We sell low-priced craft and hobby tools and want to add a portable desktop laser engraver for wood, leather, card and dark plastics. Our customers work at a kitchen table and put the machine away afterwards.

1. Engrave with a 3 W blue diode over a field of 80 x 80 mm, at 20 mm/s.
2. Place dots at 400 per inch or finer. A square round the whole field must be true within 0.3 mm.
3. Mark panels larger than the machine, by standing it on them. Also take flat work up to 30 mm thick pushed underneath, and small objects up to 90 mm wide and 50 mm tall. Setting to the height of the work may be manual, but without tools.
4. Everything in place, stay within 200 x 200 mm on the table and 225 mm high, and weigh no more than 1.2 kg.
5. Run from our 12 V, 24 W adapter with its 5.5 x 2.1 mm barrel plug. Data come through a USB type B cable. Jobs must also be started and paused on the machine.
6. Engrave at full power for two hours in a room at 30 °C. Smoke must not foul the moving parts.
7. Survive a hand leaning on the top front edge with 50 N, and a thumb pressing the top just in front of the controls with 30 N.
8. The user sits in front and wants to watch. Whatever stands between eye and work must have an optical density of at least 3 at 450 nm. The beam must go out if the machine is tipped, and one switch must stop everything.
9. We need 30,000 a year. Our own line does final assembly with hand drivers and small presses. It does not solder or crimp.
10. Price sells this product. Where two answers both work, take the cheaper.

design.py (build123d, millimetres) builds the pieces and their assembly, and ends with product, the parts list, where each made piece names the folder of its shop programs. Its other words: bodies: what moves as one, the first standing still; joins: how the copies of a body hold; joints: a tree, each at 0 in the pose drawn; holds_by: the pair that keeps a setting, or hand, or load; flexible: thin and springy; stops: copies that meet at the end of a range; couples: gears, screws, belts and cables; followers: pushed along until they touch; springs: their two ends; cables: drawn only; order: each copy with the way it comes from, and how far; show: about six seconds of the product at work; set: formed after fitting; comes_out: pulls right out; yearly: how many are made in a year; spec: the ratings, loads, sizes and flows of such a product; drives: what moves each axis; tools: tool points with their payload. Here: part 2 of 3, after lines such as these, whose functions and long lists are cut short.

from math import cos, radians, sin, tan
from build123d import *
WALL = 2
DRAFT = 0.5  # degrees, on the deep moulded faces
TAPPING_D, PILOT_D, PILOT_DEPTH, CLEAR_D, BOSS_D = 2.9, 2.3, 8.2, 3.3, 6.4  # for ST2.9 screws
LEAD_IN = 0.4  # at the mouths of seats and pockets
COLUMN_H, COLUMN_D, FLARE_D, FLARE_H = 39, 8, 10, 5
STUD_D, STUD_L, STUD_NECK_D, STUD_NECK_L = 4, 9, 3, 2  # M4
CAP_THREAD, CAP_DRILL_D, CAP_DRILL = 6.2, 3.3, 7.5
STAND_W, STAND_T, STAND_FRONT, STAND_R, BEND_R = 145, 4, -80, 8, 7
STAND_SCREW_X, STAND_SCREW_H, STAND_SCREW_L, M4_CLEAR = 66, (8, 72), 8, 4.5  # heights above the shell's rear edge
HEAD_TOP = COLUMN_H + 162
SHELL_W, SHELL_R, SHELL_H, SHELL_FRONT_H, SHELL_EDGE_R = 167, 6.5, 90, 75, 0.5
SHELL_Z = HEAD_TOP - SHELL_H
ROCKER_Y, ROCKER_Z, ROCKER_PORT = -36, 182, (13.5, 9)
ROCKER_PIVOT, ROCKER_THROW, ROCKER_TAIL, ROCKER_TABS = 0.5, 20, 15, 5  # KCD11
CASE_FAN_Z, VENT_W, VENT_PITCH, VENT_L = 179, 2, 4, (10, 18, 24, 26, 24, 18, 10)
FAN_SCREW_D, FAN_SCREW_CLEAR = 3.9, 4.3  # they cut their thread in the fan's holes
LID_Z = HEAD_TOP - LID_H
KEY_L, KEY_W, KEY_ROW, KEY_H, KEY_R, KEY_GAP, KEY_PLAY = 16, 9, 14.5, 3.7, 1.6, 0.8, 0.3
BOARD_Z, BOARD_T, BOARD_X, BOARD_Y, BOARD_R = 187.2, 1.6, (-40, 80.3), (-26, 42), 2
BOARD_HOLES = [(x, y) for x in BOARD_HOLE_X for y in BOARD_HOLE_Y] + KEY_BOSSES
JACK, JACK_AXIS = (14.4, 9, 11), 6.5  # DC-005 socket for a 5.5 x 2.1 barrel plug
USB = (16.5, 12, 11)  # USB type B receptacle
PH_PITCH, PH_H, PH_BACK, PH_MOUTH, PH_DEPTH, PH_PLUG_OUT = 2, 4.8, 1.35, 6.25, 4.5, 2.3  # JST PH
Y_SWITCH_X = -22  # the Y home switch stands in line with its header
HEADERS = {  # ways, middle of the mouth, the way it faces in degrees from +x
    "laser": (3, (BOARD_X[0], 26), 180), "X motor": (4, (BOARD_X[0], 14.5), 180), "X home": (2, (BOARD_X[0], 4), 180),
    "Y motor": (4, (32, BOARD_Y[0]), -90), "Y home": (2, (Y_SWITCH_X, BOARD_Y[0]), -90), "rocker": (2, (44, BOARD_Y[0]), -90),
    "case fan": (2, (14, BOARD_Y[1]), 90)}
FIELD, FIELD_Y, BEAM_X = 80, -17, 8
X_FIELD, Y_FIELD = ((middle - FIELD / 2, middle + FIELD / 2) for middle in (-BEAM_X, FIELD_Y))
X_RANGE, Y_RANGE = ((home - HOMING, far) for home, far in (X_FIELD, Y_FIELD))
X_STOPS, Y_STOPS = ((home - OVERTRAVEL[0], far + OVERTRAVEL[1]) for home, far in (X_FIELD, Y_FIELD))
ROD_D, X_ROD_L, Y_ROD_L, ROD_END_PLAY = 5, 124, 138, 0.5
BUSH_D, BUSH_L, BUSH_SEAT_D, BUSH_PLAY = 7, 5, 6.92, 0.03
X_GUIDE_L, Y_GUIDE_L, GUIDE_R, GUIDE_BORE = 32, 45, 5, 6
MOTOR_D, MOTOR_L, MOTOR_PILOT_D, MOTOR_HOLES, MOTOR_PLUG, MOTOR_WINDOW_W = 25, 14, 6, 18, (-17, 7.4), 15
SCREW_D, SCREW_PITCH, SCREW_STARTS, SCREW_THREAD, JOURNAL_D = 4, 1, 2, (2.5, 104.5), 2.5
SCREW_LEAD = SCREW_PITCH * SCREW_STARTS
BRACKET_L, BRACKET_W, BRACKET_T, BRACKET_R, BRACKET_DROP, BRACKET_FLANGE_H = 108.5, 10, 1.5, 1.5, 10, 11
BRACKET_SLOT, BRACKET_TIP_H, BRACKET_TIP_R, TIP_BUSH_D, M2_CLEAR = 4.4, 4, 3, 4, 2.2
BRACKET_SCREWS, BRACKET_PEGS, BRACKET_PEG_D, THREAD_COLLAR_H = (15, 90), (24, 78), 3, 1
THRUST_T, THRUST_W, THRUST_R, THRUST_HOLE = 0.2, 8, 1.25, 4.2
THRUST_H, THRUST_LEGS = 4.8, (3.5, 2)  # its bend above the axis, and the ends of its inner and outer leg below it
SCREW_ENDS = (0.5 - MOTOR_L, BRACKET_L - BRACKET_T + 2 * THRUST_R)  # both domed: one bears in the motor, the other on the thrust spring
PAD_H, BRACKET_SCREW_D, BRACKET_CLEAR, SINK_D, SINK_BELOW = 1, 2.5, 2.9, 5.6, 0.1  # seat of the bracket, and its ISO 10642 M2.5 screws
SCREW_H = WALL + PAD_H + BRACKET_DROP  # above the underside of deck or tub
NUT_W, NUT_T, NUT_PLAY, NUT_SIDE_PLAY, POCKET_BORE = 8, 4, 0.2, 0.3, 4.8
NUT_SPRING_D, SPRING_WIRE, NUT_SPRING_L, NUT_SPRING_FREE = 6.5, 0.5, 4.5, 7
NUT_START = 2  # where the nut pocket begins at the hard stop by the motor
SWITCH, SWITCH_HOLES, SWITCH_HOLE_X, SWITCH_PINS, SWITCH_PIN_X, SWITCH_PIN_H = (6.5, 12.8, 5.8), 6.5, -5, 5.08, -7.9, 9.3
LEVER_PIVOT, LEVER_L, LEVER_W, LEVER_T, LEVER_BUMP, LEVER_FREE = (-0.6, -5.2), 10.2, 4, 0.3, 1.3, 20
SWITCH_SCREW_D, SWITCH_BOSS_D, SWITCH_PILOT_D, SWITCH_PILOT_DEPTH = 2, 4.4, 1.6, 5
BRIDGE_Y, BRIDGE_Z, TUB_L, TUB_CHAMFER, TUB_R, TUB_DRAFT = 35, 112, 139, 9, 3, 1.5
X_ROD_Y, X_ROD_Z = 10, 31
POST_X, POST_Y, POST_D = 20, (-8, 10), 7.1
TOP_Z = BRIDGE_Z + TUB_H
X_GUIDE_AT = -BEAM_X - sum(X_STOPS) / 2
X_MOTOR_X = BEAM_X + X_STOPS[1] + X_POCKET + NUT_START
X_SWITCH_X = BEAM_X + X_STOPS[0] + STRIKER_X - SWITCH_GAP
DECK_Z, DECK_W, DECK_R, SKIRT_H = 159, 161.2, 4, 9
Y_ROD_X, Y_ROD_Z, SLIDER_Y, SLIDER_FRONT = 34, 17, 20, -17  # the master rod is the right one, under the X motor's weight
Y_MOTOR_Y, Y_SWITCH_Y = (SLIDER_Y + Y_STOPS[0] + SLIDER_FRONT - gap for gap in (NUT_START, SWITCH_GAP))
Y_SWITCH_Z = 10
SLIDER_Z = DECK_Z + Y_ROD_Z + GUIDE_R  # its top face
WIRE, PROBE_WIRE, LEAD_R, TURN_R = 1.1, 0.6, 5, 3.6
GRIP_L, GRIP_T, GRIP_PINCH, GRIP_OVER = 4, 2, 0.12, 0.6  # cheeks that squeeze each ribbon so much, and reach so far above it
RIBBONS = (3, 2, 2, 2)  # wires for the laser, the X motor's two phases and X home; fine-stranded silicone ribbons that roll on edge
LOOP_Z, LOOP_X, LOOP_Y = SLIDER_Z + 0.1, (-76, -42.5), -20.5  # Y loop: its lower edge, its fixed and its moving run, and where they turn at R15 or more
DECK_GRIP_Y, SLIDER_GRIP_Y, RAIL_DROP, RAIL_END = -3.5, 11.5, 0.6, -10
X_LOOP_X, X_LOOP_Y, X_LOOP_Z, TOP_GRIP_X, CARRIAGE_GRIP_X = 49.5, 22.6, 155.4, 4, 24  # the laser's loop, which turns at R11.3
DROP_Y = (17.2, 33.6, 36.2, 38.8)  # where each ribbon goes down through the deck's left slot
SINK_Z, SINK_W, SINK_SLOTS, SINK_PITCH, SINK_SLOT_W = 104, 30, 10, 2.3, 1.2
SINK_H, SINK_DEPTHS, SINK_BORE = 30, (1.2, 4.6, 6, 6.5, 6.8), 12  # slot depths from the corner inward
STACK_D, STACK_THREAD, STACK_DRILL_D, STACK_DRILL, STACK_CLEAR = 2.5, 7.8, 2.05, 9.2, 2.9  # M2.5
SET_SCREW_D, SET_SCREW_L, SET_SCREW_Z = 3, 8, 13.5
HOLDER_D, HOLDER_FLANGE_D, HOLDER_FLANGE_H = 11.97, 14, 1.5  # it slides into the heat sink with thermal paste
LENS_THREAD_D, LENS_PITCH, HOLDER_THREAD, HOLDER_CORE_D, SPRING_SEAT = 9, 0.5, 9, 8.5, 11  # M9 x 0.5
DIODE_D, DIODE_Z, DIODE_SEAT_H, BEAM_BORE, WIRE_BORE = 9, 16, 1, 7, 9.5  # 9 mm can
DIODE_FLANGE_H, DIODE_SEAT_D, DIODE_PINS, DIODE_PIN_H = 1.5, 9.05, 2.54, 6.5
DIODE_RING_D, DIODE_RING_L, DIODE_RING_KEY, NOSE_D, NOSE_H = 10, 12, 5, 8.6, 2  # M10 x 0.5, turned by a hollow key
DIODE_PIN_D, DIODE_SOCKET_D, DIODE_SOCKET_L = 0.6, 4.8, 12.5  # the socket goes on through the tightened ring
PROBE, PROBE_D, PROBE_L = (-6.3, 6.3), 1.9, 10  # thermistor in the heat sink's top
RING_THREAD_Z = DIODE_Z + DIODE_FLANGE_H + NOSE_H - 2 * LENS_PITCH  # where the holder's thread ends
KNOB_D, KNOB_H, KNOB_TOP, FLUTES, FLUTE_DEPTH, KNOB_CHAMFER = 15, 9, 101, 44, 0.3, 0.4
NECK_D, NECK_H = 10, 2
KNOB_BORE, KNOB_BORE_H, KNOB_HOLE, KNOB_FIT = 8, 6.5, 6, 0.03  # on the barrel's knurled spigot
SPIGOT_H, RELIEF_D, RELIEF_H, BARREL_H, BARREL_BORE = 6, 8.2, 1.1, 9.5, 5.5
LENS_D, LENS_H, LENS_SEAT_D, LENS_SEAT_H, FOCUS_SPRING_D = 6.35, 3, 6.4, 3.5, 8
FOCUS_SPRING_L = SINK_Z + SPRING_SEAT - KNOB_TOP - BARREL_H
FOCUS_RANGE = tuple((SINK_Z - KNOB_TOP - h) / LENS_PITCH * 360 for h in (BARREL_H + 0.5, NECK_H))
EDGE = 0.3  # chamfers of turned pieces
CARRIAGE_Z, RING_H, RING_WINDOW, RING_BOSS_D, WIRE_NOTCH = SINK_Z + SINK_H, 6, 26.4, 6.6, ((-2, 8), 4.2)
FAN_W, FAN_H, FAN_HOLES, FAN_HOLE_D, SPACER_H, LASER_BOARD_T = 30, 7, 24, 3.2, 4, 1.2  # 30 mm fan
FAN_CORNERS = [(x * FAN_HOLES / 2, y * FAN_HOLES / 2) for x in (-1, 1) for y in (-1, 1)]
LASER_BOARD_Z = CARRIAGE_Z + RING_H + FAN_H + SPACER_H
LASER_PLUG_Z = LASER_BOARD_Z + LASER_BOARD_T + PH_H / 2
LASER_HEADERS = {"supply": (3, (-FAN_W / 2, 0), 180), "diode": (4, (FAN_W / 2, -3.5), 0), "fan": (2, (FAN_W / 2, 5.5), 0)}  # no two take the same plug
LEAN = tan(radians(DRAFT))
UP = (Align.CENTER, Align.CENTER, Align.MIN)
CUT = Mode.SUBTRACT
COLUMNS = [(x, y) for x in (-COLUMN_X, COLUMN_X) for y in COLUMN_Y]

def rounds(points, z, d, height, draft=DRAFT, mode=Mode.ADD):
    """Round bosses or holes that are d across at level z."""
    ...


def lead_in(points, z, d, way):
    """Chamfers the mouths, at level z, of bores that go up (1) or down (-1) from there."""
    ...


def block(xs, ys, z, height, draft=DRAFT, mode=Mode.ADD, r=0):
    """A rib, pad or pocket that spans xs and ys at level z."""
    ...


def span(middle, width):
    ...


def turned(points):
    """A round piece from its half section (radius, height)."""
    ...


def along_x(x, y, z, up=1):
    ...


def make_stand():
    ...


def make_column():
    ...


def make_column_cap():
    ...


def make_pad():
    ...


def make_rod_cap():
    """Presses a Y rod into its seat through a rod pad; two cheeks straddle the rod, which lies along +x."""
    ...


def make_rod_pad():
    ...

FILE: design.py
def make_drive_bracket():
    """Carries the motor at x = 0 and the screw's tip at its far end; the origin is on the screw's axis."""
    t, out = BRACKET_T, BRACKET_R + BRACKET_T
    floor, knee = -BRACKET_DROP, out - BRACKET_DROP
    with BuildPart() as bracket:
        with BuildSketch(Plane.XZ):
            with BuildLine():
                FilletPolyline((0, knee + 1), (0, floor), (BRACKET_L, floor), (BRACKET_L, knee + 1), radius=out)
                FilletPolyline((t, knee + 1), (t, floor + t), (BRACKET_L - t, floor + t), (BRACKET_L - t, knee + 1), radius=BRACKET_R)
                Line((0, knee + 1), (t, knee + 1))
                Line((BRACKET_L, knee + 1), (BRACKET_L - t, knee + 1))
            make_face()
        extrude(amount=BRACKET_W / 2, both=True)
        with BuildSketch(Plane.YZ):
            SlotOverall(MOTOR_D, BRACKET_FLANGE_H)
            with Locations((0, knee)):
                Rectangle(BRACKET_W, -knee, align=(Align.CENTER, Align.MIN))
            Circle(MOTOR_PILOT_D / 2 + 0.05, mode=CUT)
            Rectangle(BRACKET_SLOT, MOTOR_D, align=(Align.CENTER, Align.MIN), mode=CUT)
            with GridLocations(MOTOR_HOLES, 0, 2, 1):
                Circle(M2_CLEAR / 2, mode=CUT)
        extrude(amount=t)
        with BuildSketch(Plane.YZ.offset(BRACKET_L - t)) as tip:
            with Locations((0, knee)):
                Rectangle(BRACKET_W, BRACKET_TIP_H - knee, align=(Align.CENTER, Align.MIN))
            fillet(tip.vertices().group_by(Axis.Y)[-1], BRACKET_TIP_R)
            Circle(TIP_BUSH_D / 2, mode=CUT)
        extrude(amount=t)
        screws = [(u, 0) for u in BRACKET_SCREWS]
        rounds(screws, floor + t, BRACKET_SCREW_D + t, THREAD_COLLAR_H, 0)
        rounds(screws, floor, BRACKET_SCREW_D, t + THREAD_COLLAR_H, 0, CUT)  # M2.5
        rounds([(BRACKET_PEGS[0], 0)], floor, BRACKET_PEG_D, t, 0, CUT)
        with BuildSketch(Plane((BRACKET_PEGS[1], 0, floor))):
            SlotCenterToCenter(1, BRACKET_PEG_D)
        extrude(amount=t, mode=CUT)
    return bracket.part


def make_thrust_spring():
    """A hairpin over the bracket's tip: the tip bush holds its inner leg, and its outer leg pushes the screw toward the motor with 6 N."""
    t, r = THRUST_T, THRUST_R
    with BuildPart() as spring:
        with BuildSketch(Plane.XZ):
            with Locations((r, THRUST_H)):
                Circle(r + t)
                Circle(r, mode=CUT)
                Rectangle(4 * r, 2 * r, align=(Align.CENTER, Align.MAX), mode=CUT)
            for x, below in zip(span(r, 2 * r + t), THRUST_LEGS):
                with Locations((x, THRUST_H)):
                    Rectangle(t, THRUST_H + below, align=(Align.CENTER, Align.MAX))
        extrude(amount=THRUST_W / 2, both=True)
        with BuildSketch(Plane.YZ):
            Circle(THRUST_HOLE / 2)
        extrude(amount=-t, mode=CUT)
    return spring.part


def make_drive_nut():
    with BuildPart() as nut:
        block(span(0, NUT_W), span(0, NUT_W), NUT_T / 2, NUT_T / 2, 1, r=0.8)
        block(span(0, NUT_W), span(0, NUT_W), NUT_T / 2, -NUT_T / 2, 1, r=0.8)
        rounds([(0, 0)], 0, SCREW_D, NUT_T, 0, CUT)  # 4 mm, two starts, lead 2
    return nut.part


def make_tube(outer, inner, length):
    with BuildPart() as tube:
        Cylinder(outer / 2, length, align=UP)
        Cylinder(inner / 2, length, align=UP, mode=CUT)
    return tube.part


def make_nut_spring():
    return make_tube(NUT_SPRING_D, NUT_SPRING_D - 2 * SPRING_WIRE, NUT_SPRING_L)


# ---------------------------------------------------------------- laser

def sink_slots(face):
    """Place and depth of each slot in a face; the rear one (0) leaves out the two middle slots for the set screw."""
    rows = [(k, min(k, SINK_SLOTS - 1 - k)) for k in range(SINK_SLOTS)]
    return [((k - (SINK_SLOTS - 1) / 2) * SINK_PITCH, SINK_DEPTHS[row]) for k, row in rows if face or row < len(SINK_DEPTHS) - 1]


def make_heat_sink():
    point = STACK_DRILL_D / 2 / tan(radians(59))
    with BuildPart() as sink:
        with BuildSketch():
            Rectangle(SINK_W, SINK_W)
            for face in range(4):
                for at, depth in sink_slots(face):
                    with Locations(Rot(Z=90 * face) * Pos(at, SINK_W / 2)):
                        SlotOverall(2 * depth, SINK_SLOT_W, rotation=90, mode=CUT)
        extrude(amount=SINK_H)
        rounds([(0, 0)], 0, SINK_BORE, SINK_H, 0, CUT)
        lead_in([(0, 0)], SINK_H, SINK_BORE, -1)
        rounds(FAN_CORNERS, SINK_H, STACK_D, -STACK_THREAD, 0, CUT)
        rounds(FAN_CORNERS, SINK_H, STACK_DRILL_D, -STACK_DRILL, 0, CUT)
        rounds([PROBE], SINK_H, STACK_DRILL_D, -PROBE_L, 0, CUT)
        with Locations([(x, y, SINK_H - STACK_DRILL - point) for x, y in FAN_CORNERS] + [(*PROBE, SINK_H - PROBE_L - point)]):
            Cone(0, STACK_DRILL_D / 2, point, align=UP, mode=CUT)
        with Locations((0, 0, SET_SCREW_Z)):
            Cylinder(SET_SCREW_D / 2, SINK_W / 2, rotation=(-90, 0, 0), align=UP, mode=CUT)
    return sink.part


def make_diode_holder():
    r, top, seat = HOLDER_D / 2, SINK_H + HOLDER_FLANGE_H, DIODE_Z + DIODE_SEAT_H
    with BuildPart() as holder:
        turned([(LENS_THREAD_D / 2, 0), (r - EDGE, 0), (r, EDGE), (r, SINK_H), (HOLDER_FLANGE_D / 2, SINK_H), (HOLDER_FLANGE_D / 2, top),
                (WIRE_BORE / 2 + LEAD_IN, top), (DIODE_RING_D / 2, top - LEAD_IN + LENS_PITCH / 2), (DIODE_RING_D / 2, RING_THREAD_Z), (WIRE_BORE / 2, RING_THREAD_Z),
                (WIRE_BORE / 2, seat + EDGE), (DIODE_SEAT_D / 2, seat), (DIODE_SEAT_D / 2, DIODE_Z), (BEAM_BORE / 2, DIODE_Z),
                (BEAM_BORE / 2, SPRING_SEAT), (HOLDER_CORE_D / 2, SPRING_SEAT), (HOLDER_CORE_D / 2, HOLDER_THREAD), (LENS_THREAD_D / 2, HOLDER_THREAD)])
    return holder.part


def make_diode_ring():
    """Clamps the diode's flange on its seat, so that the heat gets out; the origin is on its nose."""
    r, nose = DIODE_RING_D / 2, NOSE_D / 2
    with BuildPart() as ring:
        turned([(0, 0), (nose, 0), (nose, NOSE_H - r + nose), (r, NOSE_H), (r, DIODE_RING_L - EDGE), (r - EDGE, DIODE_RING_L), (0, DIODE_RING_L)])
        with BuildSketch():
            RegularPolygon(DIODE_RING_KEY / 2, 6, major_radius=False)
        extrude(amount=DIODE_RING_L, mode=CUT)
    return ring.part


def make_lens_barrel():
    """The origin lies under the neck, where the knob stops."""
    spigot, thread, bore = (KNOB_BORE + KNOB_FIT) / 2, LENS_THREAD_D / 2, BARREL_BORE / 2
    with BuildPart() as barrel:
        turned([(bore, -SPIGOT_H), (spigot - EDGE, -SPIGOT_H), (spigot, EDGE - SPIGOT_H), (spigot, 0), (NECK_D / 2, 0), (NECK_D / 2, NECK_H),
                (RELIEF_D / 2, NECK_H), (RELIEF_D / 2, NECK_H + RELIEF_H), (thread, NECK_H + RELIEF_H), (thread, BARREL_H - EDGE), (thread - EDGE, BARREL_H),
                (LENS_SEAT_D / 2, BARREL_H), (LENS_SEAT_D / 2, BARREL_H - LENS_SEAT_H), (bore, BARREL_H - LENS_SEAT_H)])
    return barrel.part


def knob_flutes():
    """Corners of the fluted bar: a flat crest and a root for each flute."""
    steps = ((0, KNOB_D / 2), (0.35, KNOB_D / 2), (0.6, KNOB_D / 2 - FLUTE_DEPTH), (0.75, KNOB_D / 2 - FLUTE_DEPTH))
    return [(r * cos(a), r * sin(a)) for k in range(FLUTES) for f, r in steps for a in [radians((k + f) * 360 / FLUTES)]]


def make_focus_knob():
    with BuildPart() as knob:
        with BuildSketch():
            Polygon(*knob_flutes(), align=None)
        extrude(amount=KNOB_H)
        with BuildSketch(Plane.XZ):
            face, out = KNOB_D / 2 - KNOB_CHAMFER, 2 * KNOB_CHAMFER
            Polygon((0, 0), (face, 0), (face + out, out), (face + out, KNOB_H - out), (face, KNOB_H), (0, KNOB_H), align=None)
        revolve(axis=Axis.Z, mode=Mode.INTERSECT)
        rounds([(0, 0)], KNOB_H, KNOB_BORE, -KNOB_BORE_H, 0, CUT)
        lead_in([(0, 0)], KNOB_H, KNOB_BORE, -1)
        rounds([(0, 0)], 0, KNOB_HOLE, KNOB_H, 0, CUT)
    return knob.part


def make_focus_spring():
    return make_tube(FOCUS_SPRING_D, FOCUS_SPRING_D - 2 * SPRING_WIRE, FOCUS_SPRING_L)


def make_laser_board():
    with BuildPart() as board:
        block(span(0, FAN_W), span(0, FAN_W), 0, LASER_BOARD_T, 0, r=BOARD_R)
        rounds(FAN_CORNERS, 0, STACK_CLEAR, LASER_BOARD_T, 0, CUT)
    return board.part


# ---------------------------------------------------------------- bought parts, to their catalogue sizes

def make_pan_screw(d, length, head_d, head_h, point=0):
    """ISO 7045 screw, or with a point a tapping screw."""
    tip = (d * 0.1, point) if point else (d * 0.38, d * 0.12)
    with BuildPart() as screw:
        turned([(0, -length), (tip[0], -length), (d / 2, tip[1] - length), (d / 2, 0), (head_d / 2, 0), (head_d / 2, head_h), (0, head_h)])
        fillet(screw.edges().group_by(Axis.Z)[-1], head_h * 0.5)
        for w, h in ((d, d * 0.22), (d * 0.22, d)):
            block(span(0, w), span(0, h), head_h, -head_h * 0.55, 5, CUT)
    return screw.part


def make_socket_screw(section, key, top, depth):
    with BuildPart() as screw:
        turned(section)
        with BuildSketch(Plane.XY.offset(top)):
            RegularPolygon(key / 2, 6, major_radius=False)
        extrude(amount=-depth, mode=CUT)
    return screw.part


def make_stand_screw():  # ISO 7380 M4 x 8
    return make_socket_screw([(0, -STAND_SCREW_L), (1.55, -STAND_SCREW_L), (2, 0.5 - STAND_SCREW_L), (2, 0), (3.8, 0), (3.8, 0.35), (3.4, 1), (2.6, 1.7), (1.55, 2.2), (0, 2.2)], 2.5, 2.2, 1.4)


def make_bracket_screw():  # ISO 10642 M2.5 x 6
    r = BRACKET_SCREW_D / 2
    return make_socket_screw([(0, -6), (r - 0.25, -6), (r, -5.75), (r, r - SINK_D / 2), (SINK_D / 2, 0), (0, 0)], 1.5, 0, 1.1)


def make_set_screw():  # ISO 4026 M3 x 8
    return make_socket_screw([(0, -SET_SCREW_L), (1.15, -SET_SCREW_L), (1.5, 0.35 - SET_SCREW_L), (1.5, 0), (0, 0)], 1.5, 0, 2)


def make_rod(length):
    with BuildPart() as rod:
        Cylinder(ROD_D / 2, length)
        chamfer(rod.edges().filter_by(GeomType.CIRCLE), 0.4)
    return rod.part


def make_bush():
    bore = (ROD_D + BUSH_PLAY) / 2
    with BuildPart() as bush:
        turned([(bore, 0), (BUSH_D / 2 - EDGE, 0), (BUSH_D / 2, EDGE), (BUSH_D / 2, BUSH_L - EDGE), (BUSH_D / 2 - EDGE, BUSH_L), (bore, BUSH_L)])
    return bush.part


def make_tip_bush():
    """Flanged; the flange's back is at z = 0."""
    bore, r = JOURNAL_D / 2 + 0.03, TIP_BUSH_D / 2 + 0.015
    with BuildPart() as bush:
        turned([(bore, -0.8), (3, -0.8), (3, 0), (r, 0), (r, 1.5), (r - 0.2, 1.7), (bore, 1.7)])
    return bush.part


def header_width(ways):
    return (ways - 1) * PH_PITCH + 3.9


def plug_nose(ways, plane, mode=Mode.ADD, grip=0):
    """The keyed nose of a PH plug, which goes in behind the plane."""
    with BuildSketch(plane) as nose:
        Rectangle(header_width(ways) - 1.2 + grip, PH_H - 1.6)
        with Locations((0, PH_H / 2 - 0.8)):
            Rectangle(1, 0.8)
    extrude(nose.sketch, -PH_DEPTH, mode=mode)


def make_header(ways):
    """Side-entry JST PH header; the origin is under the middle of its mouth, which faces +x."""
    with BuildPart() as header:
        block((-PH_BACK - PH_MOUTH, 0), span(0, header_width(ways)), 0, PH_H, 0)
        plug_nose(ways, along_x(0, 0, PH_H / 2), CUT)
    return header.part


def make_plug(ways):
    """JST PH plug; the origin is the middle of the header's mouth."""
    with BuildPart() as plug:
        block((0, PH_PLUG_OUT), span(0, header_width(ways) - 0.1), -2.1, 4.2, 0)
        plug_nose(ways, Plane.YZ, grip=0.06)
    return plug.part


MOTOR_MOUTH = Plane((MOTOR_PLUG[0], 0, MOTOR_PLUG[1]), (0, 1, 0), (0, 0, 1))


def make_motor():
    """Can-stack stepper: its face is at x = 0, and a PH socket on its back opens upward."""
    with BuildPart() as motor:
        with BuildSketch():
            Polygon((-MOTOR_L, 0), (-MOTOR_L, MOTOR_D / 2 - 0.6), (0.6 - MOTOR_L, MOTOR_D / 2), (0, MOTOR_D / 2), (0, MOTOR_PILOT_D / 2), (1.5, MOTOR_PILOT_D / 2),
                    (1.5, 1.53), (-1.2, 1.53), (-1.2, 6.25), (1.6 - MOTOR_L, 6.25), (1.6 - MOTOR_L, 1.53), (SCREW_ENDS[0], 1.53), (SCREW_ENDS[0], 0), align=None)
        revolve(axis=Axis.X)
        block((MOTOR_PLUG[0] - PH_H / 2, -MOTOR_L), span(0, header_width(4)), 0, MOTOR_PLUG[1], 0)
        plug_nose(4, MOTOR_MOUTH, CUT)
        with BuildSketch(Plane.YZ):
            with GridLocations(MOTOR_HOLES, 0, 2, 1):
                Circle(1)  # M2
        extrude(amount=-4, mode=CUT)
    return motor.part


def make_lead_screw():
    """The stepper's magnet and its shaft, which is the lead screw."""
    (start, end), (heel, tip), dome = SCREW_THREAD, SCREW_ENDS, 0.3
    with BuildPart() as screw:
        with BuildSketch():
            with BuildLine():
                Polyline((heel + dome, 1.5), (1.8 - MOTOR_L, 1.5), (1.8 - MOTOR_L, 6), (-1.4, 6), (-1.4, 1.5), (start, 1.5), (start, SCREW_D / 2),
                         (end - 0.5, SCREW_D / 2), (end, SCREW_D / 2 - 0.5), (end, JOURNAL_D / 2), (tip - dome, JOURNAL_D / 2))
                TangentArc((tip, 0), (tip - dome, JOURNAL_D / 2), tangent=(0, 1))
                TangentArc((heel, 0), (heel + dome, 1.5), tangent=(0, 1))
                Line((heel, 0), (tip, 0))
            make_face()
        revolve(axis=Axis.X)
    return screw.part


def make_home_switch():
    """Subminiature lever switch with angled pins; its face is at x = 0."""
    with BuildPart() as switch:
        block((-SWITCH[0], 0), span(0, SWITCH[1]), 0, SWITCH[2], 0)
        for y in (-SWITCH_PINS, 0, SWITCH_PINS):
            block((SWITCH_PIN_X, -SWITCH[0]), span(y, 0.9), SWITCH[2] / 2 - 0.25, 0.5, 0)
            block(span(SWITCH_PIN_X, 0.5), span(y, 0.9), SWITCH[2] / 2 - 0.25, SWITCH_PIN_H - SWITCH[2] / 2 + 0.25, 0)
        rounds([(SWITCH_HOLE_X, y) for y in span(0, SWITCH_HOLES)], 0, SWITCH_SCREW_D + 0.1, SWITCH[2], 0, CUT)
        block((LEVER_PIVOT[0] - 0.3, 0), span(LEVER_PIVOT[1], 1), (SWITCH[2] - LEVER_W) / 2 - 0.05, LEVER_W + 0.1, 0, CUT)
    return switch.part


def make_home_lever():
    """The switch's lever with its rounded tip, released."""
    t, out, knee = LEVER_T / 2, 0.1 + LEVER_T - LEVER_PIVOT[0], LEVER_L - LEVER_BUMP + LEVER_T
    with BuildPart() as lever:
        with BuildSketch(Plane.XY.offset((SWITCH[2] - LEVER_W) / 2)):
            with Locations(Location(LEVER_PIVOT, -LEVER_FREE)):
                with Locations((out, LEVER_L)):
                    Circle(LEVER_BUMP)
                    Circle(LEVER_BUMP - LEVER_T, mode=CUT)
                    Rectangle(LEVER_L, LEVER_L, align=(Align.MAX, Align.CENTER), mode=CUT)
                Polygon((-t, -t), (out, -t), (out, knee), (out - LEVER_T, knee), (out - LEVER_T, t), (-t, t), align=None)
        extrude(amount=LEVER_W)
    return lever.part


def make_rocker_switch():
    """KCD11 snap-in switch; the panel's face is at z = 0."""
    w, h = ROCKER_PORT
    with BuildPart() as switch:
        block(span(0, 15), span(0, 10.5), 0, 2, 0)
        chamfer(switch.edges().group_by(Axis.Z)[-1], 1)
        block(span(0, w - 2.4), span(0, h - 0.2), 0, -10, 0)
        with BuildSketch(Plane.XZ) as wings:
            Polygon((w / 2 - 1.2, -9), (w / 2 - 0.7, -9), (w / 2 + 0.4, -WALL - 0.6), (w / 2 + 0.4, -WALL - 0.02), (w / 2 - 0.1, -WALL - 0.02), (w / 2 - 0.1, -0.8),
                    (w / 2 - 0.6, -0.8), (w / 2 - 0.6, -4), (w / 2 - 1.2, -8), align=None)
            mirror(about=Plane.YZ)
        extrude(amount=2, both=True)
        block(span(0, w - 0.2), span(0, h - 0.2), 0, -0.5, 0)
        for x in span(0, ROCKER_TABS):
            block(span(x, 0.6), span(0, 3.6), -10, 10 - ROCKER_TAIL, 0)
        block(span(0, 10.4), span(0, 7.2), 2, -5, 0, CUT)
    return switch.part


def make_rocker():
    """The red rocker, switched off: its front end is down."""
    with BuildPart() as rocker:
        with BuildSketch(Plane.XZ):
            with BuildLine():
                Polyline((-4.8, 2.4), (-4.9, ROCKER_PIVOT), (-4.3, -1), (4.3, -1), (4.9, ROCKER_PIVOT), (4.7, 2), (3.6, 3.9))
                SagittaArc((3.6, 3.9), (-4.8, 2.4), 0.35)
            make_face()
        extrude(amount=3.55, both=True)
    return rocker.part


def make_power_socket():
    """Its face is at x = 0, and it hangs under z = 0."""
    with BuildPart() as socket:
        block((-3.5, 0), span(0, JACK[1]), 0, -JACK[2], 0)
        block((-JACK[0], 0), span(0, JACK[1] - 1), 0, -JACK_AXIS, 0)
        with BuildSketch(along_x(0, 0, -JACK_AXIS)):
            Circle(JACK[1] / 2 - 0.5)
        extrude(amount=-JACK[0])
        with BuildSketch(along_x(0, 0, -JACK_AXIS)):
            Circle(3.15)
            Circle(1, mode=CUT)
        extrude(amount=-9.5, mode=CUT)
    return socket.part


def make_usb_socket():
    """Its face is at x = 0, and it hangs under z = 0."""
    with BuildPart() as socket:
        block((-USB[0], 0), span(0, USB[1]), 0, -USB[2], 0)
        with BuildSketch(along_x(0, 0, -USB[2] / 2)) as mouth:
            Rectangle(8.45, 7.8)
            chamfer(mouth.vertices().group_by(Axis.Y)[0], 1.4)
        extrude(amount=-9, mode=CUT)
    return socket.part


def make_usb_tongue():
    with BuildPart() as tongue:
        block((-9, -0.5), span(0, 5.6), -USB[2] / 2 - 2, 3.6, 0)
    return tongue.part


def make_fan():
    """30 x 30 x 7 fan that blows toward -z."""
    with BuildPart() as fan:
        block(span(0, FAN_W), span(0, FAN_W), 0, FAN_H, 0, r=2.5)
        rounds([(0, 0)], 0, FAN_W - 1.6, FAN_H, 0, CUT)
        rounds(FAN_CORNERS, 0, FAN_HOLE_D, FAN_H, 0, CUT)
        rounds([(0, 0)], 0, 15, FAN_H - 0.5, 0)
        with Locations((0, 0, 0.4)), PolarLocations(11, 4, 45):
            Box(8, 1.6, 0.8)
        with Locations((0, 0, 3.8)), PolarLocations(10, 7):
            Box(6.6, 6, 0.6, rotation=(40, 0, 0))
    return fan.part


DIODE_PIN_PLACES = [(0, -DIODE_PINS / 2), (0, DIODE_PINS / 2), (DIODE_PINS / 2, 0)]


def make_diode():
    """9 mm can: the flange's face is at z = 0, and the beam leaves toward -z. The third pin keys its socket."""
    with BuildPart() as diode:
        turned([(0, -3), (1.5, -3), (1.5, -3.3), (3.3, -3.3), (3.3, 0), (DIODE_D / 2, 0), (DIODE_D / 2, DIODE_FLANGE_H), (0, DIODE_FLANGE_H)])
        rounds(DIODE_PIN_PLACES, DIODE_FLANGE_H, DIODE_PIN_D, DIODE_PIN_H - DIODE_FLANGE_H, 0)
    return diode.part


def make_diode_socket():
    with BuildPart() as socket:
        Cylinder(DIODE_SOCKET_D / 2, DIODE_SOCKET_L, align=UP)
        chamfer(socket.edges().group_by(Axis.Z)[0], EDGE)
        rounds(DIODE_PIN_PLACES, 0, DIODE_PIN_D - 0.04, DIODE_PIN_H, 0, CUT)
    return socket.part


def make_thermistor():
    with BuildPart() as probe:
        Cylinder(PROBE_D / 2, PROBE_L, align=UP)
    return probe.part


def make_lens():
    with BuildPart() as lens:
        Cylinder(LENS_D / 2, LENS_H, align=UP)
        chamfer(lens.edges().group_by(Axis.Z)[-1], EDGE)
    return lens.part


# ---------------------------------------------------------------- places

FLIP = Rot(180, 0, 0)
TO_X = Rot(0, 90, 0)  # a piece's z along x
REAR_WALL = Location((0, SHELL_W / 2, SHELL_Z), (DRAFT, 0, 0)) * Rot(-90, 0, 0)  # z out of the wall, y downward
RIGHT_WALL = Location((SHELL_W / 2, 0, SHELL_Z), (0, -DRAFT, 0)) * Location(Plane.YZ)
ROCKER = RIGHT_WALL * Pos(ROCKER_Y, ROCKER_Z - SHELL_Z)
CASE_FAN = REAR_WALL * Pos(0, SHELL_Z - CASE_FAN_Z)
Y_DRIVE = Location((0, Y_MOTOR_Y, DECK_Z + SCREW_H), (0, 0, 90))
X_DRIVE = Location((X_MOTOR_X, BRIDGE_Y, BRIDGE_Z + SCREW_H), (0, 0, 180))
DRIVES = (Y_DRIVE, X_DRIVE)
POCKETS = (Y_DRIVE * Pos(NUT_START - Y_STOPS[0], 0) * TO_X, X_DRIVE * Pos(NUT_START + X_STOPS[1], 0) * TO_X)
SLIDER = Location(Plane((0, SLIDER_Y, SLIDER_Z), (0, 1, 0), (0, 0, -1)))
CARRIAGE = Pos(BEAM_X, 0, CARRIAGE_Z)
LASER_BOARD = Location((BEAM_X, 0, LASER_BOARD_Z), (0, 0, 180))
MASTER_RODS = (SLIDER * Pos(0, Y_ROD_X, GUIDE_R) * TO_X, Pos(BEAM_X + X_GUIDE_AT, BRIDGE_Y - X_ROD_Y, BRIDGE_Z + X_ROD_Z) * TO_X)
SWITCHES = (Location((Y_SWITCH_X, Y_SWITCH_Y, DECK_Z + Y_SWITCH_Z), (0, 0, 90)), Pos(X_SWITCH_X, BRIDGE_Y, TOP_Z - SWITCH[2]))
SOCKETS = {name: (ways, Location((x, y, BOARD_Z + BOARD_T), (0, 0, turn))) for name, (ways, (x, y), turn) in HEADERS.items()}
SOCKETS |= {name: (ways, LASER_BOARD * Location((x, y, LASER_BOARD_T), (0, 0, turn))) for name, (ways, (x, y), turn) in LASER_HEADERS.items()}
MOTOR_PLUGS = [drive * Location(MOTOR_MOUTH) * Location(Plane.YZ).inverse() for drive in DRIVES]


def headers(ways):
    return [place for n, place in SOCKETS.values() if n == ways]


def plugs(ways):
    return [place * Pos(0, 0, PH_H / 2) for place in headers(ways)]


def copies(name, *numbers):
    return [f"{name}-{n}" for n in numbers]


def four(name):
    return copies(name, 1, 2, 3, 4)


# ---------------------------------------------------------------- leads

PX, NX, PY, NY, PZ, NZ = (1, 0, 0), (-1, 0, 0), (0, 1, 0), (0, -1, 0), (0, 0, 1), (0, 0, -1)
PLUG_Z = BOARD_Z + BOARD_T + PH_H / 2
X_PITCH, Y_PITCH, Y_CLOSE, ON_EDGE = (PH_PITCH, 0, 0), (0, PH_PITCH, 0), (0, WIRE, 0), (0, 0, WIRE)  # from one wire to the next


def plug_end(name):
    """Where the wires leave the plug in that header."""
    return tuple((SOCKETS[name][1] * Pos(PH_PLUG_OUT, 0, PH_H / 2)).position)


def on(body, *stations):
    """A station is a point, the way the wires run there, and the step from one wire to the next."""
    return [(body, *station) for station in stations]


def wires(colours, stations, d=WIRE):
    steps = [k - (len(colours) - 1) / 2 for k in range(len(colours))]
    return [{"d": d, "finish": f"{colour} rubber", "through": [[body, list(Vector(point) + Vector(across) * step), list(way)] for body, point, way, across in stations]}
            for colour, step in zip(colours, steps)]


def y_loop(name, k, side=0):
    """Ribbon k from the main board, through both grips and down through the slider and the deck; two ribbons of one plug keep to sides -1 and 1."""
    x, y, z = Vector(plug_end(name)) - (0, side * PH_PITCH)
    inward, level, drop = (k - (len(RIBBONS) - 1) / 2) * WIRE, LOOP_Z + RIBBONS[k] * WIRE / 2, DROP_Y[k]
    out, back = LOOP_X[0] + inward, LOOP_X[1] - inward
    return (on("frame", ((x, y, z), NX, Y_PITCH), ((out + LEAD_R, y, level), NX, ON_EDGE), ((out, y - LEAD_R, level), NY, ON_EDGE), ((out, DECK_GRIP_Y, level), NY, ON_EDGE),
               ((out, LOOP_Y, level), NY, ON_EDGE))
            + on("bridge", *[((back, at, level), PY, ON_EDGE) for at in (LOOP_Y, SLIDER_GRIP_Y, drop - TURN_R)], ((back + TURN_R, drop, level), PX, ON_EDGE),
                 ((-POST_X - LEAD_R, drop, level), PX, Y_CLOSE), ((-POST_X, drop, level - LEAD_R), NZ, Y_CLOSE), ((-POST_X, drop, X_LOOP_Z + LEAD_R), NZ, Y_CLOSE)))


Y_MOTOR_END, X_MOTOR_END = (tuple((place * Pos(PH_PLUG_OUT, 0)).position) for place in MOTOR_PLUGS)
Y_PIN, X_PIN = (tuple((place * Pos(SWITCH_PIN_X, 0, SWITCH_PIN_H)).position) for place in SWITCHES)
ROCKER_END = tuple((ROCKER * Pos(0, 0, -ROCKER_TAIL)).position)
CASE_FAN_END = tuple((CASE_FAN * Pos(FAN_W / 2 - 1, -7, -WALL - FAN_H)).position)
DIODE_END, PROBE_END = (BEAM_X, 0, SINK_Z + DIODE_Z + DIODE_FLANGE_H + DIODE_SOCKET_L), (BEAM_X + PROBE[0], PROBE[1], CARRIAGE_Z)
LASER_SIDE, DIODE_PLUG_Y, _ = plug_end("diode")
PAIR, PHASES, BOTH_PINS = ("black", "red"), (("black", "green"), ("red", "blue")), 2 * SWITCH_PINS


def out_of_ring(start, r, step, pitch):
    """From the heat sink's top through the ring's notch, and round to the diode's plug."""
    (x, y, z), loop = start, (LASER_PLUG_Z - start[2] - r) / 2
    return on("carriage", (start, PZ, (0, step, 0)), ((x - r, y, z + r), NX, (0, step, 0)), ((LASER_SIDE, y, z + r), NX, (0, step, 0)),
              ((LASER_SIDE - loop - pitch / 3, DIODE_PLUG_Y, z + r + loop), PZ, (0, pitch, 0)), (plug_end("diode"), PX, (0, pitch, 0)))

# Rails: 12 V 2 A from the mains adapter, through the barrel socket, a 2.5 A fuse, the rocker and a polarity diode; 3.3 V 0.2 A from a converter on the main board.
#   Y motor, X motor: a TMC2209 each on 12 V, 0.2 A a phase; four wires each, with PH plugs at both ends.
#   Y home, X home: controller inputs with pull-ups; two wires each.
#   Laser: 12 V 1.1 A through a switch of its own, which is off unless the controller arms it, and which the tilt sensor opens directly; ground and PWM; three wires.
#     The laser board gives the diode 2 A from 5.2 V and the laser's fan 12 V, by two wires each; two more reach the thermistor, which stops the converter at 65 C.
#   Case fan: 12 V 0.08 A, switched by a MOSFET; two wires.
#   Rocker: two wires; it breaks the 12 V rail, and so stops both drives and the beam.
# Plugs, from pin 1 on: the laser's lead, alike at both ends, PWM (yellow), ground (black), 12 V (red); each fan 12 V (red), return (black);
#   the diode's plug thermistor (white), anode (red), cathode (black), thermistor (white).
CABLES = [
    *wires(("red", "black", "yellow"), y_loop("laser", 0)
           + on("bridge", ((LEAD_R - POST_X, DROP_Y[0], X_LOOP_Z), PX, Y_CLOSE), *[((x, X_LOOP_Y, X_LOOP_Z), PX, ON_EDGE) for x in (TOP_GRIP_X - GRIP_L, X_LOOP_X)])
           + on("carriage", *[((x, 0, X_LOOP_Z), NX, ON_EDGE) for x in (X_LOOP_X, BEAM_X + CARRIAGE_GRIP_X)], (plug_end("supply"), NX, (0, -PH_PITCH, 0)))),
    *[wire for k, side, y in zip((1, 2), (-1, 1), span(BRIDGE_Y, 2 * PH_PITCH)) for wire in wires(PHASES[k - 1], y_loop("X motor", k, side)
      + on("bridge", ((LEAD_R - POST_X, DROP_Y[k], X_LOOP_Z), PX, Y_CLOSE), ((X_MOTOR_END[0] - LEAD_R, y, X_LOOP_Z), PX, Y_PITCH),
           *[((X_MOTOR_END[0], y, z), NZ, Y_PITCH) for z in (X_LOOP_Z - LEAD_R, X_MOTOR_END[2])]))],
    *wires(PAIR, y_loop("X home", 3) + on("bridge", ((-POST_X - LEAD_R, DROP_Y[3], X_LOOP_Z), NX, Y_CLOSE), ((X_PIN[0] + TURN_R, BRIDGE_Y, X_PIN[2] + TURN_R), NX, (0, BOTH_PINS, 0)),
                                          (X_PIN, NZ, (0, BOTH_PINS, 0)))),
    *wires(PHASES[0] + PHASES[1], on("frame", (plug_end("Y motor"), NY, X_PITCH), ((0, Y_MOTOR_END[1] + 2 * LEAD_R, PLUG_Z), NY, X_PITCH), (Y_MOTOR_END, NZ, X_PITCH))),
    *wires(PAIR[::-1], on("frame", (plug_end("Y home"), NY, X_PITCH), ((Y_PIN[0], Y_PIN[1] + 2 * LEAD_R, PLUG_Z), NY, X_PITCH), (Y_PIN, NZ, (BOTH_PINS, 0, 0)))),
    *wires(PAIR, on("frame", (plug_end("rocker"), NY, X_PITCH), ((plug_end("rocker")[0] + 7.5, ROCKER_Y, PLUG_Z), PX, Y_PITCH), (ROCKER_END, PX, (0, ROCKER_TABS, 0)))),
    *wires(PAIR, on("frame", (plug_end("case fan"), PY, X_PITCH), (CASE_FAN_END, PY, ON_EDGE))),
    *wires(PAIR, out_of_ring(DIODE_END, 3 * WIRE, WIRE, PH_PITCH)),
    *wires(("white", "white"), out_of_ring(PROBE_END, 4 * PROBE_WIRE, PROBE_WIRE, 3 * PH_PITCH), PROBE_WIRE),
    *wires(PAIR, on("carriage", ((BEAM_X - FAN_W / 2, -5, CARRIAGE_Z + RING_H + 2), NX, Y_CLOSE), ((LASER_SIDE - 6, -5, LASER_PLUG_Z - 6.3), PZ, Y_CLOSE), (plug_end("fan"), PX, Y_PITCH))),
]

# ---------------------------------------------------------------- product

CASE_GREY, BLACK, ANODISED = "#55555c plastic", "black plastic", "#16161a anodised aluminium"
STEPPER = "PM stepper motor 25 mm, 18 deg, 0.2 A, 10 ohm, 8 mNm, with lead screw 4 x 100, lead 2"
MICRO_SWITCH = "subminiature micro switch with simulated roller lever, 12.8 x 6.5 x 5.8, 30 V 0.1 A"
ROCKER_SWITCH = "rocker switch KCD11, 15 x 10.5, 3 A"
USB_SOCKET = "USB type B socket, right angle"
TAPPING = {"bought": "TAPPING 2.9x9.5"}


def made(folder, material, finish):
    return {"folder": folder, "material": material, "finish": finish}


def bought(name, material, finish, grams, **more):
    return {"bought": name, "material": material, "finish": finish, "grams": grams, **more}


def thread(male, d, pitch, start, end):
    return {"male": male, "d": d, "pitch": pitch, "from": list(start), "to": list(end)}


def put(names, way=None, travel=30, **more):
    return {"put": names if isinstance(names, list) else [names], **({"from": list(way), "travel": travel} if way else {}), **more}


def drive_group(n):
    """A bracket with its thrust spring and bush; n is 1 for Y and 2 for X."""
    back = (NY, PX)[n - 1]
    return {"group": f"{'YX'[n - 1]} bracket", "steps": [put(f"Drive bracket-{n}"), put(f"Thrust spring-{n}", PZ, 15), put(f"Tip bush-{n}", back, 10)]}


def drive_steps(n):
    """Nuts and spring drop into the slide's pocket, the motor's screw runs through them, and the bracket is hooked on."""
    tip, back = ((PY, NY), (NX, PX))[n - 1]
    return [*[put(name, NZ, 20) for name in (f"Drive nut-{2 * n}", f"Drive nut-{2 * n - 1}", f"Nut spring-{n}")], put([f"Stepper motor-{n}", f"Lead screw-{n}"], back, 80),
            put(f"@{'YX'[n - 1]} bracket", path=[[4 * v for v in tip], [0, 0, -30]]), put(copies("Motor screw", 2 * n - 1, 2 * n), tip, 10), put(f"Plug 4-way-{n + 3}", PZ, 10)]


product = {
    "name": "Portable desktop laser engraver",
    "yearly": 30000,
    "pieces": {
        "Stand": made("stand", "aluminium 5052-H32", "#4d4f5e anodised aluminium"),
        "Column": made("column", "aluminium 6061-T6", ANODISED) | {"threads": [thread(True, STUD_D, 0.7, (0, 0, COLUMN_H + STUD_NECK_L), (0, 0, COLUMN_H + STUD_L))]},
        "Column cap": made("column_cap", "aluminium 6061-T4", ANODISED) | {"threads": [thread(False, STUD_D, 0.7, (0, 0, 0), (0, 0, CAP_THREAD))]},
        "Pad": made("pad", "rubber", "black rubber"),
        "Back cover": made("back_cover", "ABS V0", BLACK),
        "Shield": made("shield", "acrylic", "#2fb400 clear"),
        "Shell": made("shell", "ABS", CASE_GREY),
        "Lid": made("lid", "ABS", CASE_GREY),
        "Keypad": made("keypad", "silicone", "#66666e plastic"),
        "Main board": made("main_board", "FR4", "green plastic"),
        "Deck": made("deck", "ABS V0", BLACK),
        "Rod cap": made("rod_cap", "ABS V0", BLACK),
        "Rod pad": made("rod_pad", "rubber", "black rubber"),
        "Slider": made("slider", "acetal (POM)", "white plastic") | {"set": True},
        "Bridge top": made("bridge_top", "ABS V0", CASE_GREY),
        "Bridge tub": made("bridge_tub", "ABS V0", CASE_GREY),
        "Carriage": made("carriage", "acetal (POM)", BLACK) | {"set": True},
        "Drive bracket": made("drive_bracket", "galvanised steel DX51D", "zinc steel"),
        "Thrust spring": made("thrust_spring", "stainless spring steel 301", "stainless steel") | {"flexible": True},
        # The threads of nut and lead screw have two starts, and are listed by their pitch
        "Drive nut": made("drive_nut", "acetal (POM)", "white plastic") | {"threads": [thread(False, SCREW_D, SCREW_PITCH, (0, 0, 0), (0, 0, NUT_T))]},
        "Nut spring": made("nut_spring", "stainless steel 304", "stainless steel"),
        "Heat sink": made("heat_sink", "aluminium 6063-T6", ANODISED),
        "Diode holder": made("diode_holder", "brass C360", "brass") | {"threads": [thread(False, LENS_THREAD_D, LENS_PITCH, (0, 0, 0), (0, 0, HOLDER_THREAD)),
                                                                                   thread(False, DIODE_RING_D, LENS_PITCH, (0, 0, SINK_H + HOLDER_FLANGE_H), (0, 0, RING_THREAD_Z))]},
        "Diode ring": made("diode_ring", "brass C360", "brass") | {"threads": [thread(True, DIODE_RING_D, LENS_PITCH, (0, 0, NOSE_H), (0, 0, DIODE_RING_L))]},
        "Lens barrel": made("lens_barrel", "aluminium 6061-T6", "aluminium") | {"threads": [thread(True, LENS_THREAD_D, LENS_PITCH, (0, 0, NECK_H + RELIEF_H), (0, 0, BARREL_H))]},
        "Focus knob": made("focus_knob", "aluminium 6063-T6", "#2c2c30 anodised aluminium"),
        "Focus spring": made("focus_spring", "stainless steel 304", "stainless steel"),
        "Laser board": made("laser_board", "FR4", "green plastic"),
        "Stepper motor": bought(STEPPER, "steel", "zinc steel", 30, threads=[thread(False, 2, 0.4, (0, y, 0), (-4, y, 0)) for y in span(0, MOTOR_HOLES)]),
        "Lead screw": bought(STEPPER, "stainless steel", "stainless steel", 15, threads=[thread(True, SCREW_D, SCREW_PITCH, (SCREW_THREAD[0], 0, 0), (SCREW_THREAD[1], 0, 0))]),
        "Guide rod": bought(f"ground shaft {ROD_D} h6 x {X_ROD_L}, hardened stainless", "stainless steel 420", "chrome", 18.8),
        "Long guide rod": bought(f"ground shaft {ROD_D} h6 x {Y_ROD_L}, hardened stainless", "stainless steel 420", "chrome", 20.9),
        "Guide bush": bought("sintered bronze bush 5 x 7 x 5, oiled", "sintered bronze", "bronze", 0.6),
        "Tip bush": bought("flanged sintered bronze bush 2.5 x 4 x 2.5, oiled", "sintered bronze", "bronze", 0.2),
        "Home switch": bought(MICRO_SWITCH, "PBT", BLACK, 0.5),
        "Switch lever": bought(MICRO_SWITCH, "stainless steel", "stainless steel", 0.1),
        "Power switch": bought(ROCKER_SWITCH, "PA6", "#6a6c78 plastic", 1.8),
        "Rocker": bought(ROCKER_SWITCH, "PA6", "#d02a1e plastic", 0.3),
        "Power socket": bought("DC barrel socket 5.5 x 2.1, right angle, 12 V 3 A", "PBT", "#222224 plastic", 1.4),
        "USB socket": bought(USB_SOCKET, "steel", "blackened steel", 3),
        "USB tongue": bought(USB_SOCKET, "PBT", "white plastic", 0.3),
        **{f"{name} fan": bought("fan 30 x 30 x 7, 12 V 1 W", "PBT", BLACK, 6) for name in ("Case", "Laser")},
        "Laser diode": bought("laser diode 450 nm 3 W, 9 mm can, 4.8 V 2 A", "copper", "gold", 1.1),
        "Lens": bought("collimating lens 6.35, f 8, coated for 450 nm", "glass", "clear", 0.3),
        "Diode socket": bought("push-on laser diode socket, 3 pins on a 2.54 circle, 3 A", "PBT", BLACK, 0.4),
        "Thermistor": bought("NTC thermistor probe 100k B3950, 1.9 x 10", "copper", "nickel", 0.2),
        "Spacer": bought("nylon spacer 2.7 x 5 x 4", "PA6", "white plastic", 0.07),
        **{f"Header {n}-way": bought(f"JST PH header S{n}B-PH-K, 2 A", "PA6", "white plastic", 0.1 * n) for n in (2, 3, 4)},
        **{f"Plug {n}-way": bought(f"JST PH plug PHR-{n}, 2 A", "PA6", "#e8e2cf plastic", 0.08 * n) for n in (2, 3, 4)},
        **{f"{name} screw": TAPPING for name in ("Lid", "Board", "Deck", "Cap", "Post", "Bridge")},
        "Fan screw": {"bought": "TAPPING 3.9x9.5"},
        "Switch screw": {"bought": "TAPPING 2x10"},
        # The machine screws below carry a nylon locking patch, which their standards' names leave out
        "Stand screw": {"bought": "ISO7380 M4x8", "finish": "blackened steel"},
        "Bracket screw": {"bought": "ISO10642 M2.5x6"},
        "Motor screw": {"bought": "ISO7045 M2x4"},
        "Laser screw": {"bought": "ISO7045 M2.5x25"},
        "Set screw": {"bought": "ISO4026 M3x8"},
    },
    "bodies": {
        "frame": ["Stand-1", "Shell-1", "Deck-1"],
        "bridge": ["Slider-1", "Bridge top-1", "Bridge tub-1", "Drive bracket-2", "Stepper motor-2", "Tip bush-2", "Thrust spring-2", "Nut spring-1", "Home switch-2", "Plug 4-way-5",
                   *four("Post screw"), *four("Bridge screw"), *copies("Guide bush", 1, 2), *copies("Drive nut", 1, 2), *copies("Guide rod", 1, 2),
                   *copies("Bracket screw", 3, 4), *copies("Motor screw", 3, 4), *copies("Switch screw", 3, 4), *copies("Rod pad", 5, 6, 7, 8)],
        "carriage": ["Carriage-1", "Heat sink-1", "Diode holder-1", "Diode ring-1", "Diode socket-1", "Set screw-1", "Laser diode-1", "Laser fan-1", "Laser board-1", "Nut spring-2", "Focus spring-1",
                     "Header 3-way-2", "Plug 3-way-2", *four("Spacer"), *four("Laser screw"), *copies("Guide bush", 3, 4), *copies("Drive nut", 3, 4),
                     "Thermistor-1", "Header 2-way-5", "Plug 2-way-5", "Header 4-way-3", "Plug 4-way-3"],
        "lens": ["Lens barrel-1", "Lens-1", "Focus knob-1"],
        "Y rotor": ["Lead screw-1"], "X rotor": ["Lead screw-2"],
        "Y lever": ["Switch lever-1"], "X lever": ["Switch lever-2"],
        "rocker": ["Rocker-1"],
    },
    "joins": [
        ["Shield-1", "Stand-1", "rests"], ["Power switch-1", "Shell-1", "snap"],
        ["Diode socket-1", "Laser diode-1", "press"], ["Thermistor-1", "Heat sink-1", "glue"], ["Focus knob-1", "Lens barrel-1", "press"], ["Lens-1", "Lens barrel-1", "glue"],
        *[[pad, "Stand-1", "glue"] for pad in four("Pad")],
        ["Back cover-1", "Stand-1", "glue"],
        *[[pad, back, "glue"] for pad, back in zip(copies("Rod pad", *range(1, 9)), four("Rod cap") + ["Bridge top-1"] * 4)],
        # Each bush is pressed in before its lip is staked
        *[[slide, bush, "stake"] for bush, slide in zip(four("Guide bush"), ["Slider-1"] * 2 + ["Carriage-1"] * 2)],
        *[[f"Tip bush-{n}", f"Drive bracket-{n}", "press"] for n in (1, 2)],
        *[[part, "Main board-1", "solder"] for part in ["Power socket-1", "USB socket-1", "Header 3-way-1", *four("Header 2-way"), *copies("Header 4-way", 1, 2)]],
        *[[part, "Laser board-1", "solder"] for part in ["Header 3-way-2", "Header 2-way-5", "Header 4-way-3"]],
        # The plugs hold by their friction locks, and pull out by hand
        *[[f"Plug {n}-way-{k + 1}", f"Header {n}-way-{k + 1}", "press"] for n in (2, 3, 4) for k in range(len(headers(n)))],
        *[[f"Plug 4-way-{n + 3}", f"Stepper motor-{n}", "press"] for n in (1, 2)],
    ],
    # The ranges of Y and X are the controller's: the field, and the run to the home switch; the rod seats stop each slide just beyond
    "joints": [
        {"name": "Y", "type": "slide", "on": "frame", "moves": "bridge", "at": MASTER_RODS[0].position, "axis": PY, "range": Y_RANGE},
        {"name": "X", "type": "slide", "on": "bridge", "moves": "carriage", "at": MASTER_RODS[1].position, "axis": PX, "range": X_RANGE},
        {"name": "Y screw", "type": "hinge", "on": "frame", "moves": "Y rotor", "at": Y_DRIVE.position, "axis": PY},
        {"name": "X screw", "type": "hinge", "on": "bridge", "moves": "X rotor", "at": X_DRIVE.position, "axis": PX},
        {"name": "focus", "type": "screw", "on": "carriage", "moves": "lens", "at": (BEAM_X, 0, SINK_Z), "axis": PZ, "pitch": LENS_PITCH, "range": FOCUS_RANGE,
         "holds_by": ["Focus spring-1", "Lens barrel-1"], "comes_out": True},
        *[{"name": f"{axis} home", "type": "hinge", "on": body, "moves": f"{axis} lever", "at": (place * Pos(*LEVER_PIVOT, SWITCH[2] / 2)).position, "axis": PZ, "range": (0, LEVER_FREE)}
          for axis, body, place in zip("YX", ("frame", "bridge"), SWITCHES)],
        {"name": "power", "type": "hinge", "on": "frame", "moves": "rocker", "at": (ROCKER * Pos(0, 0, ROCKER_PIVOT)).position, "axis": (-LEAN, 0, 1), "range": (0, ROCKER_THROW),
         "holds_by": ["Power switch-1", "Rocker-1"]},
    ],
    "stops": [{"joint": "focus", "at": FOCUS_RANGE[1], "between": ["Lens barrel-1", "Diode holder-1"]}],
    "couples": [{"follows": f"{axis} screw", "drive": axis, "ratio": -360 / SCREW_LEAD, "starts": SCREW_STARTS, "between": [f"Lead screw-{n}", nut]}
                for n, axis in ((1, "Y"), (2, "X")) for nut in copies("Drive nut", 2 * n - 1, 2 * n)],
    "followers": [{"joint": "Y home", "between": ["Switch lever-1", "Slider-1"], "toward": -1}, {"joint": "X home", "between": ["Switch lever-2", "Carriage-1"], "toward": -1}],
    "springs": [{"copy": "Focus spring-1", "from": ["lens", (BEAM_X, 0, KNOB_TOP + BARREL_H)], "to": ["carriage", (BEAM_X, 0, SINK_Z + SPRING_SEAT)]}],
    # 5 mN m running and 8 mN m at the peak, on a greased lead of 2 mm; about 38 % is left as thrust after the drag of both nuts
    "drives": [{"joint": axis, "by": [f"Stepper motor-{n}", f"Lead screw-{n}"], "rated": 6, "peak": 9, "speed": 20, "brake": False} for n, axis in ((1, "Y"), (2, "X"))],
    # The work is done at the beam's focus, 30 to 100 mm under the knob; the point named is where the beam leaves the heat sink
    "tools": [{"on": "Heat sink-1", "at": (BEAM_X, 0, SINK_Z), "payload_kg": 0}],
    "cables": CABLES,
    # Each lead comes finished, with its plugs and its switch, socket or thermistor, and is laid as its pieces go in
    "order": [
        {"group": "lens", "steps": [put("Lens barrel-1"), put("Lens-1", PZ, 10), put("Focus knob-1", NZ, 10)]},
        {"group": "laser", "steps": [put("Heat sink-1"), put("Diode holder-1", PZ, 35), put("Set screw-1", PY, 15), put("Laser diode-1", PZ, 25), put("Diode ring-1", PZ, 20),
                                     put("Diode socket-1", PZ, 20), put("Thermistor-1", PZ, 15), put("Focus spring-1", NZ, 15), put("@lens", NZ, 15)]},
        {"group": "laser board", "steps": [put("Laser board-1"), put(["Header 3-way-2", "Header 2-way-5", "Header 4-way-3"], PZ, 10), put("Plug 3-way-2", PX, 10)]},
        drive_group(2),
        {"group": "carriage", "steps": [put("Carriage-1"), put("Guide bush-3", NX, 10), put("Guide bush-4", PX, 10), *drive_steps(2), put("@laser", NZ, 20), put("Laser fan-1", PZ, 15),
                                        put(four("Spacer"), PZ, 10), put("@laser board", PZ, 15), put(four("Laser screw"), PZ, 30), put(["Plug 2-way-5", "Plug 4-way-3"], NX, 10),
                                        put(copies("Guide rod", 1, 2), NX, 100)]},
        {"group": "bridge top", "steps": [put("Bridge top-1"), put(["Home switch-2", "Switch lever-2"], NZ, 15), put(copies("Switch screw", 3, 4), NZ, 15),
                                          put(copies("Rod pad", 5, 6, 7, 8), NZ, 10)]},
        {"group": "bridge", "steps": [put("Bridge tub-1"), put("@carriage", PZ, 60), put(copies("Bracket screw", 3, 4), NZ, 10), put("@bridge top", PZ, 20), put(four("Bridge screw"), PZ, 15)]},
        drive_group(1),
        {"group": "slider", "steps": [put("Slider-1"), put("Guide bush-1", NY, 10), put("Guide bush-2", PY, 10), *drive_steps(1), put(copies("Long guide rod", 1, 2), PY, 120)]},
        *[{"group": f"rod cap {n}", "steps": [put(f"Rod cap-{n}"), put(f"Rod pad-{n}", NZ, 10)]} for n in (1, 2, 3, 4)],
        {"group": "stage", "steps": [put("Deck-1"), put(["Home switch-1", "Switch lever-1"], PZ, 20), put(copies("Switch screw", 1, 2), PZ, 20), put("@slider", PZ, 30),
                                     put(copies("Bracket screw", 1, 2), NZ, 20), *[put(f"@rod cap {n}", PZ, 15) for n in (1, 2, 3, 4)], put(four("Cap screw"), PZ, 15),
                                     put("@bridge", NZ, 40), put(four("Post screw"), PZ, 15)]},
        {"group": "main board", "steps": [put("Main board-1"), put(["Header 3-way-1", *four("Header 2-way"), *copies("Header 4-way", 1, 2)], PZ, 10), put("Power socket-1", NZ, 10),
                                          put(["USB socket-1", "USB tongue-1"], NZ, 10)]},
        # The stage is screwed in before its leads are plugged from above; keypad and lid go on last
        {"group": "head", "steps": [put("Shell-1"), put("@main board", path=[[-1.5, 0, 0], [0, 0, -90]]), put(copies("Board screw", *range(1, len(BOARD_HOLES) + 1)), NZ, 90),
                                    put(["Power switch-1", "Rocker-1"], PX, 20), put("Case fan-1", path=[[0, -12, 0], [0, 0, -90]]), put(four("Fan screw"), (0, 1, LEAN), 15),
                                    put("@stage", NZ, 90), put(four("Deck screw"), NZ, 90),
                                    put(["Plug 3-way-1", "Plug 4-way-1", "Plug 2-way-1"], path=[[-8, 0, 0], [0, 0, 20]]),
                                    put(["Plug 4-way-2", *copies("Plug 2-way", 2, 3)], path=[[0, -8, 0], [0, 0, 20]]), put("Plug 2-way-4", path=[[0, 8, 0], [0, 0, 20]]),
                                    put("Keypad-1", PZ, 20), put("Lid-1", PZ, 20), put(four("Lid screw"), NZ, 90)]},
        put("Stand-1"), put("Back cover-1", NY, 15), put(four("Pad"), NZ, 10), put(four("Column"), NZ, 15), put(four("Column cap"), PZ, 15),
        put("@head", (0, -LEAN, 1), 85), put(four("Stand screw"), (0, 1, LEAN), 15), put("Shield-1", path=[[0, 0, 0.5], [20, -20, 0]]),
    ],
    "show": [
        {"move": {"power": ROCKER_THROW}, "seconds": 0.4},
        {"move": {"X": X_RANGE[0], "Y": Y_RANGE[0]}, "seconds": 1.2},
        {"light": True, "move": {"focus": 180}, "seconds": 0.6},
        *[{"move": {axis: to}, "seconds": 1, "steady": True} for axis, to in (("X", X_FIELD[1]), ("Y", Y_FIELD[1]), ("X", X_FIELD[0]))],
        {"move": {"X": 0, "Y": 0}, "seconds": 1},
    ],
    "spec": {"size": [SHELL_W, SHELL_W, HEAD_TOP], "grams": 965, "volts": 12, "watts": 24,
             # A hand that leans on the head's front edge, and a thumb on the lid before the keys
             "loads": [{"on": "Shell-1", "newtons": 50, "way": NZ, "at": (0, 2 - SHELL_W / 2, HEAD_TOP)}, {"on": "Lid-1", "newtons": 30, "way": NZ, "at": (0, -2 * KEY_ROW, LID_Z + WALL)}]},
}

if __name__ == "__main__":
    column, cap, pad, rod_cap, nut, nut_spring, bracket = make_column(), make_column_cap(), make_pad(), make_rod_cap(), make_drive_nut(), make_nut_spring(), make_drive_bracket()
    x_rod, y_rod, thrust_spring = make_rod(X_ROD_L), make_rod(Y_ROD_L), make_thrust_spring()
    bush, tip_bush, motor, lead_screw, switch, lever = make_bush(), make_tip_bush(), make_motor(), make_lead_screw(), make_home_switch(), make_home_lever()
    tapping, switch_screw = make_pan_screw(TAPPING_D, 9.5, 5.5, 2.4, 2.3), make_pan_screw(SWITCH_SCREW_D, 10, 3.8, 1.65, 1.6)
    fan_screw, fan, rod_pad = make_pan_screw(FAN_SCREW_D, 9.5, 7.4, 3.2, 3.1), make_fan(), make_rod_pad()
    motor_screw, stack_screw = make_pan_screw(2, 4, 4, 1.6), make_pan_screw(STACK_D, 25, 5, 2.1)
    stand_screw, bracket_screw, spacer = make_stand_screw(), make_bracket_screw(), make_tube(5, 2.7, SPACER_H)
    header, plug = {n: make_header(n) for n in (2, 3, 4)}, {n: make_plug(n) for n in (2, 3, 4)}
    assembly = Compound(children=[
        Pos(0, 0, COLUMN_H) * make_stand(),  # Stand-1
        *[Pos(x, y) * column for x, y in COLUMNS],  # Column
        *[Pos(x, y, COLUMN_H + STAND_T) * cap for x, y in COLUMNS],  # Column cap
